Hello,

We sell a 35-litre countertop oven and need a rotisserie spit set for it: the spit, whatever holds the food on it, and a lifting handle to take it out hot. We expect to sell 200,000 sets a year.

The oven is fixed. One side has a 1.2 mm sheet bracket with an open-topped notch 5 mm wide, in which the spit turns. The other has a drive socket 6.3 to 6.6 mm square and 25 mm deep. Its mouth is 335 mm from the middle of the bracket, and we want at least 15 mm of full-size spit inside it. The spit axis lies 135 mm behind the door opening. The oven turns slowly and reaches 230 °C.

Customers will roast up to 2 kg, in pieces 110 to 220 mm long, often with the weight 30 mm off centre. The spit may sag 1.5 mm at most under that, and half as much again must leave no lasting bend. The food must not creep along the spit under a 50 N push. It is set by hand, without tools. What holds it should turn within a 75 mm circle, so that it stays hidden in a small rolled roast.

One hand should lift the loaded spit out while staying outside the oven, and a 30° tilt in any direction must not drop it. The whole set should weigh under 500 g. Anything that enters food must have no coating that can chip, and everything gets washed after use.

The set should cost us no more than 6 dollars to make. We are a housewares maker with welding, die casting, plastics moulding, presses, wire and tube bending, and polishing. Our lathes and mills take work up to 300 mm, and a long-bed router takes longer pieces. Platers and fastener dealers are nearby.

Regards,
Purchasing, kitchen appliances

## Design

**What the oven and the roast ask for**

Food of 2 kg weighs 20 N, so the strength case is 30 N. With the weight 30 mm off centre, the drive has to turn 20 N × 30 mm = 0.6 N·m. Either end of the food may carry all of that, so each food holder is sized for it alone.

The oven fixes the spit's length: 5 mm beyond the middle of the bracket, 335 mm to the socket and 20 mm inside it make 360 mm. That leaves 5 mm free at the socket's bottom.

**A bar that turns the food without slipping**

| Spit | Result |
|---|---|
| 8 mm round, square milled on one end | A holder clamped with 300 N grips by friction only: 2 × 0.15 × 300 N × 4 mm = 0.36 N·m, under the 0.6 needed |
| 8 mm square, reduced to 6 mm at the socket | Strong, but heavier, with a whole drive end to mill down |
| 6 mm square throughout | Fits the socket as drawn and turns the holders by its flats |

I take the 6 mm square with R1 corners. Its second moment of area is about 101 mm⁴. Over the 335 mm between bracket and socket it sags 20 × 335³ / (48 × 193,000 × 101) = 0.8 mm. A 5 mm bar would sag over 1.6 mm. At 30 N the stress peaks when a corner points down, 3.83 mm from the axis: 30 × 335 / 4 × 3.83 / 101 = 95 MPa. Soft 304 stainless yields at about 230 MPa cold and 120 MPa at 230 °C.

Chromed steel bar would be cheaper, but the holders slide on it and screws press on it, and chips would end up in the food. The bar is therefore stainless.

At the bracket end a round-bottomed groove, 4 mm in diameter and 3 mm wide, runs in the notch. The square metal on both sides of it keeps the spit from wandering out of the socket.

**Holding food anywhere along the bar**

Two forks face each other, each sliding on the square and locked by a thumb screw.

| Fork | Result |
|---|---|
| Machined block with welded wire tines | 400,000 blocks and 800,000 tines to weld a year; this works against the 6 dollar limit |
| Strip with two folded lugs and square holes | The lugs stand across the bar, so nothing lies above it to carry the screw; that needs another bend or a welded nut |
| One flat stamping, its hub slit into three bands | The bar is woven through; the middle band carries the screw |

The third wins. The outer bands, 6.5 mm wide, pass under the bar, and the 11 mm middle band passes over it. The gap between them is 6.4 mm, so a loose fork has 0.4 mm of play and slides. The bar's diagonal is 7.7 mm, so the fork cannot spin even when loose.

The screw pushes the bar down and draws the outer bands up against it, so the fork is gripped at three places along 30 mm and cannot rock. The outer bands have walls of 65°, steep enough for the bar to slide down onto their floors.

I count on 0.3 N·m from a weak hand and 0.5 from a strong one. With M5, 0.3 / (0.2 × 0.005) = 300 N, and friction of 0.15 on two faces holds 2 × 0.15 × 300 = 90 N.

The prongs reach 47.6 mm beyond the hub, so two forks need 95 mm between hubs and suit a 110 mm roast. The square body between the necks described below is 303 mm long, which leaves 243 mm between hubs at the other extreme. The prongs splay at 20°, then their outer edges turn parallel to the bar at 65 mm across.

If one fork takes the whole torque at its points, each carries 600 / 65 = 9.2 N. At the root that gives 9.2 × 49 / 6.1 = 74 MPa in plain 2 mm strip. A pressed rib adds stiffness.

**Lifting it hot with one hand**

Two loose hooks would need two hands. One bent wire with two arms and a U grip needs one. The arms hook under round necks near the ends of the bar, 314 mm apart. There they clear the bracket and the socket by about 7 mm each and stay outside the forks. Because the necks are round, a heavy side can swing down without twisting the grip.

Each arm dips 15 mm into a V with 55° slopes, which stops the spit rolling off. Sideways, the neck's shoulders stop it. A 4.5 mm neck leaves 0.75 mm of shoulder on the flats, which the 6.5 mm wire cannot ride over below about 40° of tilt. A 5 mm neck would bring that down to about 32°, too close to the 30° asked.

The shoulders of the handle lie 153 mm from the spit axis, so the whole grip is outside the door opening.

The wire is sized with the hand at the very end of the grip. Food at 30 N and the spit itself make 32 N, or 16 N an arm with the food midway:

- 6.5 mm wire: 16 × 304 / 27 = 180 MPa in bending, about 194 MPa with torsion, against a yield of 355 MPa. A 110 mm roast set at one end puts about 22 N on one arm, and 270 MPa in it.
- 5 mm wire: 396 MPa in bending alone, so it would stay bent.
- 8 mm wire: about 130 g more, which takes the set over 500 g.

No cross brace is needed, so there is no weld. The handle never enters food, so plated low-carbon wire does the job, and the money goes into the stainless pieces.

**Making 200,000 sets**

| Piece | Material | Process | What it asks of the shape |
|---|---|---|---|
| Spit rod, 1 | 304 stainless, drawn 6 mm square | Sawn; groove, necks and lead-ins ball-milled, a quarter from each flat; polished | Flats stay as drawn; no hollow tighter than R1.5 |
| Fork, 2 | 304 stainless strip, annealed, 2 mm | Slotted and blanked, pressed, tumbled, tapped, points ground, polished | One thickness; bands that can stretch |
| Handle, 1 | Low-carbon steel wire, S355 strength, 6.5 mm | CNC bent in one run, nickel-chrome plated | One R10 for all corners, with R16.5 only at the end of the grip; straight tips of two wire diameters |
| Thumb screw, 2 | Plated steel | Bought | Standard M5 × 8 |

The rod is a turning job by nature, but at 360 mm it is too long for the 300 mm lathes, so it goes on the long-bed router.

In the fork, the ribs let the die hold the prongs still while the bands stretch. Each band grows 3.4 mm in 21, or 16%; annealed 304 bears about 45%. The outer bands have larger foot radii, R4 against R2, so all three stretch alike. A collar 1 mm high, drawn from the middle band, gives 3 mm of thread, or about 3.5 turns once the band has thinned.

**The bought screw**

It is a spade-head screw with a flat tip. Plated steel does not gall in the stainless collar as a stainless screw would. When tight, its shoulder stands 4.6 mm clear of the collar, so all its force reaches the bar.

**Putting a set together**

1. Slide a fork on from each end of the rod, points facing. The lead-ins help, and the 11 mm middle band just spans a neck's opening.
2. Put in the screws and tighten by hand.
3. Lay the necks in the handle's cradles.

**Check against the brief**

| Target | Verdict |
|---|---|
| Bracket and socket | Met: 4 mm journal in the 5 mm notch; about 16 mm of full section in the socket with the end play at its worst |
| Sag up to 1.5 mm | Met: 0.8 mm |
| 30 N without lasting bend | Met by calculation: rod 95 MPa, handle 194 MPa, or about 270 MPa with a short roast at one end |
| 0.6 N·m of drive torque | Met by calculation: prongs 74 MPa, or 111 MPa with half as much again, just under the yield of about 120 hot; 4.5 mm neck 16 × 600 / (π × 4.5³) = 34 MPa in shear |
| Roasts of 110 to 220 mm | Met: 95 to 243 mm |
| Within a 75 mm circle | Met: 65 mm |
| 50 N along the spit, no tools | Met cold by calculation, 90 N; to be worked out and tested at 230 °C, where soft 304 has about half its yield and 167 N of the 300 N clamp force must remain |
| One hand, outside the oven | Met for reach: the grip starts 153 mm from the axis, the door opening is at 135 mm; drawing the spit out isn't shown. It must move 20 mm to leave the socket, but an arm meets the bracket after 7 mm unless lifted over it. The bracket's height and the bar's tilt in the socket must settle this, and the necks move if it fails, before the test in the oven |
| 30° tilt | Met: 55° fore and aft, about 40° sideways |
| Under 500 g | Met as drawn: 410 g |
| No coating in food | Met for what enters it: rod and forks are bare stainless; wear of the plated screw tips on the bar is to be tested, and if they chip, the screws need bare tips |
| Washing | To be tested on the plated handle and screws |
| 6 dollars | Not costed; served by the one-piece forks, the weld-free plated handle and the stock screws; to be priced before release, the milled rod first |

Weak spots, all still open:

- Milling the rod costs more than turning it; a supplier with a bar lathe should turn the same shape.
- The 0.4 mm of fork play is drawn at the most I want, so press scatter will make some forks looser. The drawn gap must shrink by that scatter.
- The band stretch and the tight R1 floor corners must be proved at die try-out. I expect local yielding at the slot ends under a strong hand, so the rails beside them must get wider.
- The cradles are open. A dead stop from √(2 × 9.81 × 0.015) = 0.54 m/s can throw the spit out toward the hand. They need a deeper dip or a keeper, which isn't in the model yet; the instructions must also ask for a slow, steady lift.
- The screws come out of the oven at up to 230 °C and burn bare fingers. The instructions must tell the customer to turn them only with an oven glove, and the blade must grow if a gloved hand can't loosen it.

design.py (build123d, millimetres) builds the pieces and their assembly, and ends with product, the parts list, where each made piece names the folder of its shop programs. Its other words: bodies: what moves as one, the first standing still; joints: a tree, each at 0 in the pose drawn; after: joints that move first; holds_by: the pair that keeps a setting, or hand, or load; loose: taken away before the rest moves; stops: copies that meet at the end of a range; order: each copy with the way it comes from, and how far; show: about six seconds of the product at work; comes_out: pulls right out; carries: the load of its use; yearly: how many are made in a year; spec: the ratings, loads, sizes and flows of such a product.

FILE: design.py
from math import asin, ceil, cos, degrees, radians, sin, tan

from build123d import *


# Spit rod
ROD_L = 360
ROD_AF, ROD_CORNER_R = 6, 1  # drawn square bar h11; the stub fits the oven's drive socket for 6 mm square spits
GROOVE_X, GROOVE_D, GROOVE_R = 5, 4, 1.5  # runs in the notch of the oven's sheet bracket
NECK_X, NECK_SPAN, NECK_D = 16, 314, 4.5
NECK_W, NECK_R = 7, 3  # floor and coves: the fork's middle band bridges a neck and its outer bands ride up the coves
STUB_END_D, STUB_LEAD = 4, 30  # leads into the forks and the socket
HEAD_END_D, HEAD_LEAD = 4.5, 40
NECKS_X = (NECK_X, NECK_X + NECK_SPAN)
SWING_R = ROD_AF * sin(radians(45))

# Fork
SHEET, BEND_R = 2, 2
FORK_L, FORK_W, HEEL_W, SPLAY = 79, 65, 27, 20
HEEL_R, KNEE_R, POINT_R, THROAT_R = 1, 10, 0.3, 4
HUB_L, BAND_W, SLOT_W = 30, 6.5, 3
SLOT_L = 21  # ends just past the bends, to leave wide rails for the screw's force
ROOF_W, ROOF_SLOPE, FOOT_R = 7.5, 55, 4
WALL_SLOPE = 65  # of the outer bands; too steep for the rod to stick on, so the screw seats it on their floors
PLAY, SIDE_PLAY = 0.4, 0.2  # of the rod under the middle band, and across the floors of the outer bands
COLLAR_D, COLLAR_H, COLLAR_R = 6.6, 1, 0.4  # extruded from the middle band and tapped
RIB_OUTER_X, RIB_INNER_X, RIB_MARGIN, RIB_R = 7.5, 19.5, 1.5, 1.2
RIB_H, RIB_SLOPE = 0.8, 40
BEVEL, POINT_T = 12, 0.2  # the points are ground from below
BORDER = 8  # of the pressed sheet round the fork
RISE = (ROD_AF + PLAY + SHEET) / 2
FLOOR_W = ROD_AF - 2 * ROD_CORNER_R + SIDE_PLAY
SLOTS_X = (BAND_W + SLOT_W / 2, HUB_L - BAND_W - SLOT_W / 2)
ROOF_TOP = RISE + SHEET / 2
COLLAR_TOP = ROOF_TOP + COLLAR_H

# Thumb screw
THREAD_D, PITCH, SHANK_L = 5, 0.8, 8  # ISO metric M5 x 8 with a flat tip
SHOULDER_D, SHOULDER_H, SHOULDER_R = 10, 2, 0.8
BLADE_W, BLADE_H, BLADE_T, BLADE_R = 15, 10, 3, 1.2

# Handle
WIRE_D, WIRE_R, WIRE_CHAMFER = 6.5, 10, 0.5
ARM_L, ARM_LEAN, TIP_L = 153, 1.5, 27.5
GRIP_L, GRIP_R = 151, 16.5
CRADLE_DIP, CRADLE_SLOPE = 15, 55

# Where the forks are clamped, and how their screws stand
LEFT_FORK_X, RIGHT_FORK_X = -124.5, 128
LEFT_SCREW_TURN, RIGHT_SCREW_TURN = 25, 100


def make_spit_rod():
    with BuildPart() as rod:
        with BuildSketch(Plane.YZ):
            RectangleRounded(ROD_AF, ROD_AF, ROD_CORNER_R)
        extrude(amount=ROD_L)
        with BuildSketch():
            head, stub = (SWING_R - HEAD_END_D / 2) / tan(radians(HEAD_LEAD)), (SWING_R - STUB_END_D / 2) / tan(radians(STUB_LEAD))
            Polygon((0, 0), (ROD_L, 0), (ROD_L, STUB_END_D / 2), (ROD_L - stub, SWING_R), (head, SWING_R), (0, HEAD_END_D / 2), align=None)
            with Locations((GROOVE_X, GROOVE_D / 2 + GROOVE_R + SWING_R / 2)):
                SlotCenterToCenter(SWING_R, 2 * GROOVE_R, rotation=90, mode=Mode.SUBTRACT)
            with Locations([(x, NECK_D / 2 + NECK_R) for x in NECKS_X]):
                SlotCenterToCenter(NECK_W, 2 * NECK_R, mode=Mode.SUBTRACT)
        revolve(axis=Axis.X, mode=Mode.INTERSECT)
    return rod.part


def prong(outer_x, inner_x):
    """A prong's corners: its outer edge at outer_x, the knee, the point, its inner edge at inner_x."""
    slope = tan(radians(SPLAY))
    return [(outer_x, HEEL_W / 2 + outer_x * slope), ((FORK_W - HEEL_W) / 2 / slope, FORK_W / 2),
            (FORK_L, FORK_W / 2), (inner_x, FORK_W / 2 - (FORK_L - inner_x) * slope)]


def ribs(margin, z):
    """The ribs of both prongs, standing on the level z, a margin inside the edges."""
    corners = prong(RIB_OUTER_X, RIB_INNER_X)
    with BuildPart() as rib:
        for rise in (0, RIB_H):
            inset = margin + rise / tan(radians(RIB_SLOPE))
            with BuildSketch(Plane.XY.offset(z + rise)) as level:
                Polygon(*reversed(corners), align=None)
                offset(amount=-inset, kind=Kind.INTERSECTION)
                fillet(level.vertices().sort_by_distance(corners[1])[1:], max(RIB_R + RIB_MARGIN - inset, POINT_R))
                fillet(level.vertices().sort_by_distance(corners[1])[0], KNEE_R - inset)
        loft()
        mirror(about=Plane.XZ)
    return rib.part


def pressed_sheet():
    """The fork's relief: two bands under the rod whose corners fit it, one over it with the collar, and the ribs."""
    edge = FORK_W / 2 + BORDER
    under, over = (FLOOR_W, -RISE, WALL_SLOPE, ROD_CORNER_R, FOOT_R), (ROOF_W, RISE, ROOF_SLOPE, BEND_R, BEND_R)
    bands = [(-BORDER, SLOTS_X[0], *under), (*SLOTS_X, *over), (SLOTS_X[1], FORK_L + BORDER, *under)]
    with BuildPart() as sheet:
        for start, end, flat, rise, slope, flat_r, foot_r in bands:
            corner = flat / 2 + (flat_r + SHEET / 2) * tan(radians(slope / 2))
            foot = corner + RISE / tan(radians(slope))
            with BuildSketch(Plane.YZ.offset(start)):
                with BuildLine():
                    FilletPolyline((-edge, 0), (-foot, 0), (-corner, rise), (corner, rise), (foot, 0), (edge, 0),
                                   radius=[r + SHEET / 2 for r in (foot_r, flat_r, flat_r, foot_r)])
                trace(line_width=SHEET)
            extrude(amount=end - start, dir=(1, 0, 0))
        with Locations((HUB_L / 2, 0, ROOF_TOP)):
            Cylinder(COLLAR_D / 2, COLLAR_H, align=(Align.CENTER, Align.CENTER, Align.MIN))
        fillet(sheet.edges(Select.LAST).filter_by(GeomType.CIRCLE).sort_by(Axis.Z)[0], COLLAR_R)
        add(ribs(RIB_MARGIN, SHEET / 2))
        add(ribs(RIB_MARGIN + SHEET * tan(radians(RIB_SLOPE / 2)), -SHEET / 2), mode=Mode.SUBTRACT)
    return sheet.part


def make_fork():
    with BuildPart() as fork:
        add(pressed_sheet())
        with BuildSketch():
            with BuildLine():
                half = FilletPolyline((0, 0), *prong(0, HUB_L), (HUB_L, 0), radius=[HEEL_R, KNEE_R, POINT_R, THROAT_R])
                mirror(half, Plane.XZ)
            make_face()
            with Locations([(x, 0) for x in SLOTS_X]):
                SlotOverall(SLOT_L, SLOT_W, rotation=90, mode=Mode.SUBTRACT)
        extrude(amount=2 * RISE, both=True, mode=Mode.INTERSECT)
        with Locations((HUB_L / 2, 0, COLLAR_TOP)):
            Hole(THREAD_D / 2)
        split(bisect_by=Plane((FORK_L, 0, SHEET / 2 - POINT_T)).rotated((0, -BEVEL, 0)))
    return fork.part


def make_thumb_screw():
    with BuildPart() as screw:
        with BuildSketch(Plane.XZ):
            with Locations((0, (SHOULDER_H + BLADE_H) / 2)):
                Ellipse(BLADE_W / 2, BLADE_H / 2)
        extrude(amount=BLADE_T / 2, both=True)
        fillet(screw.faces().filter_by(Plane.XZ).edges(), BLADE_R)
        with BuildSketch(Plane.XZ) as turned:
            Rectangle(SHOULDER_D / 2, SHOULDER_H, align=Align.MIN)
            fillet(turned.vertices().group_by(Axis.X)[-1].sort_by(Axis.Y)[-1], SHOULDER_R)
            Rectangle(THREAD_D / 2, SHANK_L, align=(Align.MIN, Align.MAX))
            chamfer(turned.vertices().group_by(Axis.Y)[0].sort_by(Axis.X)[-1], PITCH / 2)
        revolve(axis=Axis.Z)
    return screw.part


def handle_path():
    """The wire's centre line from tip to tip; the origin lies midway between the centres of the cradles' arcs."""
    slope, lean = radians(CRADLE_SLOPE), radians(ARM_LEAN)
    vee, level, turn = -WIRE_R / cos(slope), CRADLE_DIP - WIRE_R, GRIP_R - ARM_L - GRIP_L
    side_view = [(TIP_L * cos(slope), vee + TIP_L * sin(slope)), (0, vee), ((vee - level) / tan(slope), level), (-ARM_L, level)]
    arm = [(NECK_SPAN / 2 - y * tan(lean), y, z) for y, z in side_view]
    with BuildLine() as path:
        half = FilletPolyline(*arm, (GRIP_R, -ARM_L, level), (GRIP_R, turn, level), radius=WIRE_R)
        mirror(half, Plane.YZ)
        ThreePointArc((GRIP_R, turn, level), (0, turn - GRIP_R, level), (-GRIP_R, turn, level))
    return path.wire()


def make_handle():
    path = handle_path()
    with BuildPart() as handle:
        with BuildSketch(Plane(path @ 0, z_dir=path % 0)):
            Circle(WIRE_D / 2)
        sweep(path=path)
        chamfer(handle.faces().filter_by(GeomType.PLANE).edges(), WIRE_CHAMFER)
    return handle.part


# The handle lies on its cradles and the end of its grip; the screws draw the forks' outer bands up against the rod.
HANDLE_TILT = degrees(asin(CRADLE_DIP / (ARM_L + GRIP_L)))
CRADLE_Z = WIRE_R + WIRE_D / 2
ROD_X, AXIS_Z = -NECK_X - NECK_SPAN / 2, WIRE_D + NECK_D / 2
FORK_Z = AXIS_Z + PLAY / 2
SCREW_Z = AXIS_Z + ROD_AF / 2 + SHANK_L
LEFT_SCREW_X, RIGHT_SCREW_X = LEFT_FORK_X + HUB_L / 2, RIGHT_FORK_X - HUB_L / 2

if __name__ == "__main__":
    fork, screw = make_fork(), make_thumb_screw()
    assembly = Compound(children=[
        Location((0, 0, CRADLE_Z), (HANDLE_TILT, 0, 0)) * make_handle(),  # Handle-1
        Location((ROD_X, 0, AXIS_Z)) * make_spit_rod(),  # Spit rod-1
        Location((LEFT_FORK_X, 0, FORK_Z)) * fork,  # Fork-1
        Location((RIGHT_FORK_X, 0, FORK_Z), (0, 0, 180)) * fork,  # Fork-2
        Location((LEFT_SCREW_X, 0, SCREW_Z), (0, 0, LEFT_SCREW_TURN)) * screw,  # Thumb screw-1
        Location((RIGHT_SCREW_X, 0, SCREW_Z), (0, 0, RIGHT_SCREW_TURN)) * screw,  # Thumb screw-2
    ])

# The spit lifts out of the cradles; a fork then slides from the other fork's points right off its end of the rod.
LIFT = 40
FORK_GAP = round(RIGHT_FORK_X - LEFT_FORK_X - 2 * (FORK_L + POINT_R - POINT_R / tan(radians(SPLAY / 2))))
LEFT_OFF, RIGHT_OFF = LEFT_FORK_X + FORK_L - ROD_X, ROD_X + ROD_L - RIGHT_FORK_X + FORK_L
UNSCREWED = 360 * ceil((FORK_Z + COLLAR_TOP - SCREW_Z + SHANK_L) / PITCH)
STAINLESS = {"material": "stainless steel 304", "finish": "polished stainless steel"}

product = {
    "name": "Rotisserie spit with forks and lifting handle",
    "yearly": 200000,
    "pieces": {
        "Handle": {"folder": "handle", "material": "structural steel S355", "finish": "chrome"},  # drawn low-carbon wire, yield 355 MPa or more
        "Spit rod": {"folder": "spit_rod", **STAINLESS},
        "Fork": {"folder": "fork", **STAINLESS},  # annealed strip; stretching hardens the bands, and thins them by 8%, which isn't drawn
        "Thumb screw": {"bought": "spade-head thumb screw with shoulder M5 x 8, nickel-chrome plated steel",  # unlike the collar, so that it doesn't gall
                        "material": "cold-heading steel C10C", "finish": "chrome", "grams": 5,
                        "threads": [{"male": True, "d": THREAD_D, "pitch": PITCH, "from": [0, 0, -SHANK_L], "to": [0, 0, 0]}]},
    },
    "bodies": {"handle": ["Handle-1"], "rod": ["Spit rod-1"], "left fork": ["Fork-1"], "right fork": ["Fork-2"],
               "left screw": ["Thumb screw-1"], "right screw": ["Thumb screw-2"]},
    "joints": [
        # The spit only lies in the cradles, with 3 mm of play each way; when it roasts, the oven's socket and bracket carry and turn it
        {"name": "spit", "type": "turn-slide", "on": "handle", "moves": "rod", "at": [0, 0, AXIS_Z], "axis": [0, 0, 1], "about": [1, 0, 0],
         "range": {"slide": [0, LIFT]}, "loose": True},
        {"name": "left slide", "type": "slide", "on": "rod", "moves": "left fork", "at": [LEFT_SCREW_X, 0, AXIS_Z], "axis": [-1, 0, 0],
         "range": [-FORK_GAP, LEFT_OFF], "comes_out": True, "after": {"spit.slide": LIFT, "left clamp": 360}, "holds_by": ["Thumb screw-1", "Spit rod-1"]},
        {"name": "right slide", "type": "slide", "on": "rod", "moves": "right fork", "at": [RIGHT_SCREW_X, 0, AXIS_Z], "axis": [1, 0, 0],
         "range": [-FORK_GAP, RIGHT_OFF], "comes_out": True, "after": {"spit.slide": LIFT, "right clamp": 360}, "holds_by": ["Thumb screw-2", "Spit rod-1"]},
        {"name": "left clamp", "type": "screw", "on": "left fork", "moves": "left screw", "at": [LEFT_SCREW_X, 0, SCREW_Z], "axis": [0, 0, 1],
         "pitch": PITCH, "range": [0, UNSCREWED], "comes_out": True},
        {"name": "right clamp", "type": "screw", "on": "right fork", "moves": "right screw", "at": [RIGHT_SCREW_X, 0, SCREW_Z], "axis": [0, 0, 1],
         "pitch": PITCH, "range": [0, UNSCREWED], "comes_out": True},
    ],
    "stops": [
        {"joint": "left slide", "at": -FORK_GAP, "between": ["Fork-1", "Fork-2"]},
        {"joint": "right slide", "at": -FORK_GAP, "between": ["Fork-2", "Fork-1"]},
        {"joint": "left clamp", "at": 0, "between": ["Thumb screw-1", "Spit rod-1"]},
        {"joint": "right clamp", "at": 0, "between": ["Thumb screw-2", "Spit rod-1"]},
    ],
    "order": [
        {"put": ["Handle-1"]},
        {"group": "spit", "steps": [
            {"put": ["Spit rod-1"]},
            {"put": ["Fork-1"], "from": [-1, 0, 0], "travel": LEFT_OFF},
            {"put": ["Fork-2"], "from": [1, 0, 0], "travel": RIGHT_OFF},
            {"put": ["Thumb screw-1", "Thumb screw-2"], "from": [0, 0, 1], "travel": 15}]},
        {"put": ["@spit"], "from": [0, 0, 1], "travel": LIFT},
    ],
    "show": [
        {"move": {"spit.slide": LIFT, "left clamp": 360, "right clamp": 360}, "seconds": 1},
        {"move": {"right slide": RIGHT_OFF}, "seconds": 0.9},
        {"move": {"left slide": -35, "right slide": -35}, "seconds": 1},
        {"move": {"left clamp": 0, "right clamp": 0}, "seconds": 0.7},
        {"move": {"spit.turn": 720}, "seconds": 2.2, "steady": True},
        {"move": {"spit.slide": 0}, "seconds": 0.8},
    ],
    "carries": [{"on": ["Spit rod-1"], "newtons": 20}],  # 2 kg of food, which the prongs share with the rod
    "spec": {"size": [ROD_L, None, None], "grams": 410, "celsius": [0, 230], "use": "food, wet",
             "loads": [{"on": "Fork-1", "newtons": 50, "way": [-1, 0, 0], "at": [LEFT_FORK_X + HUB_L, 0, FORK_Z - RISE]},
                       {"joint": "left clamp", "newton_metres": 0.5}]},  # finger and thumb on the blade: about 500 N on the rod
}
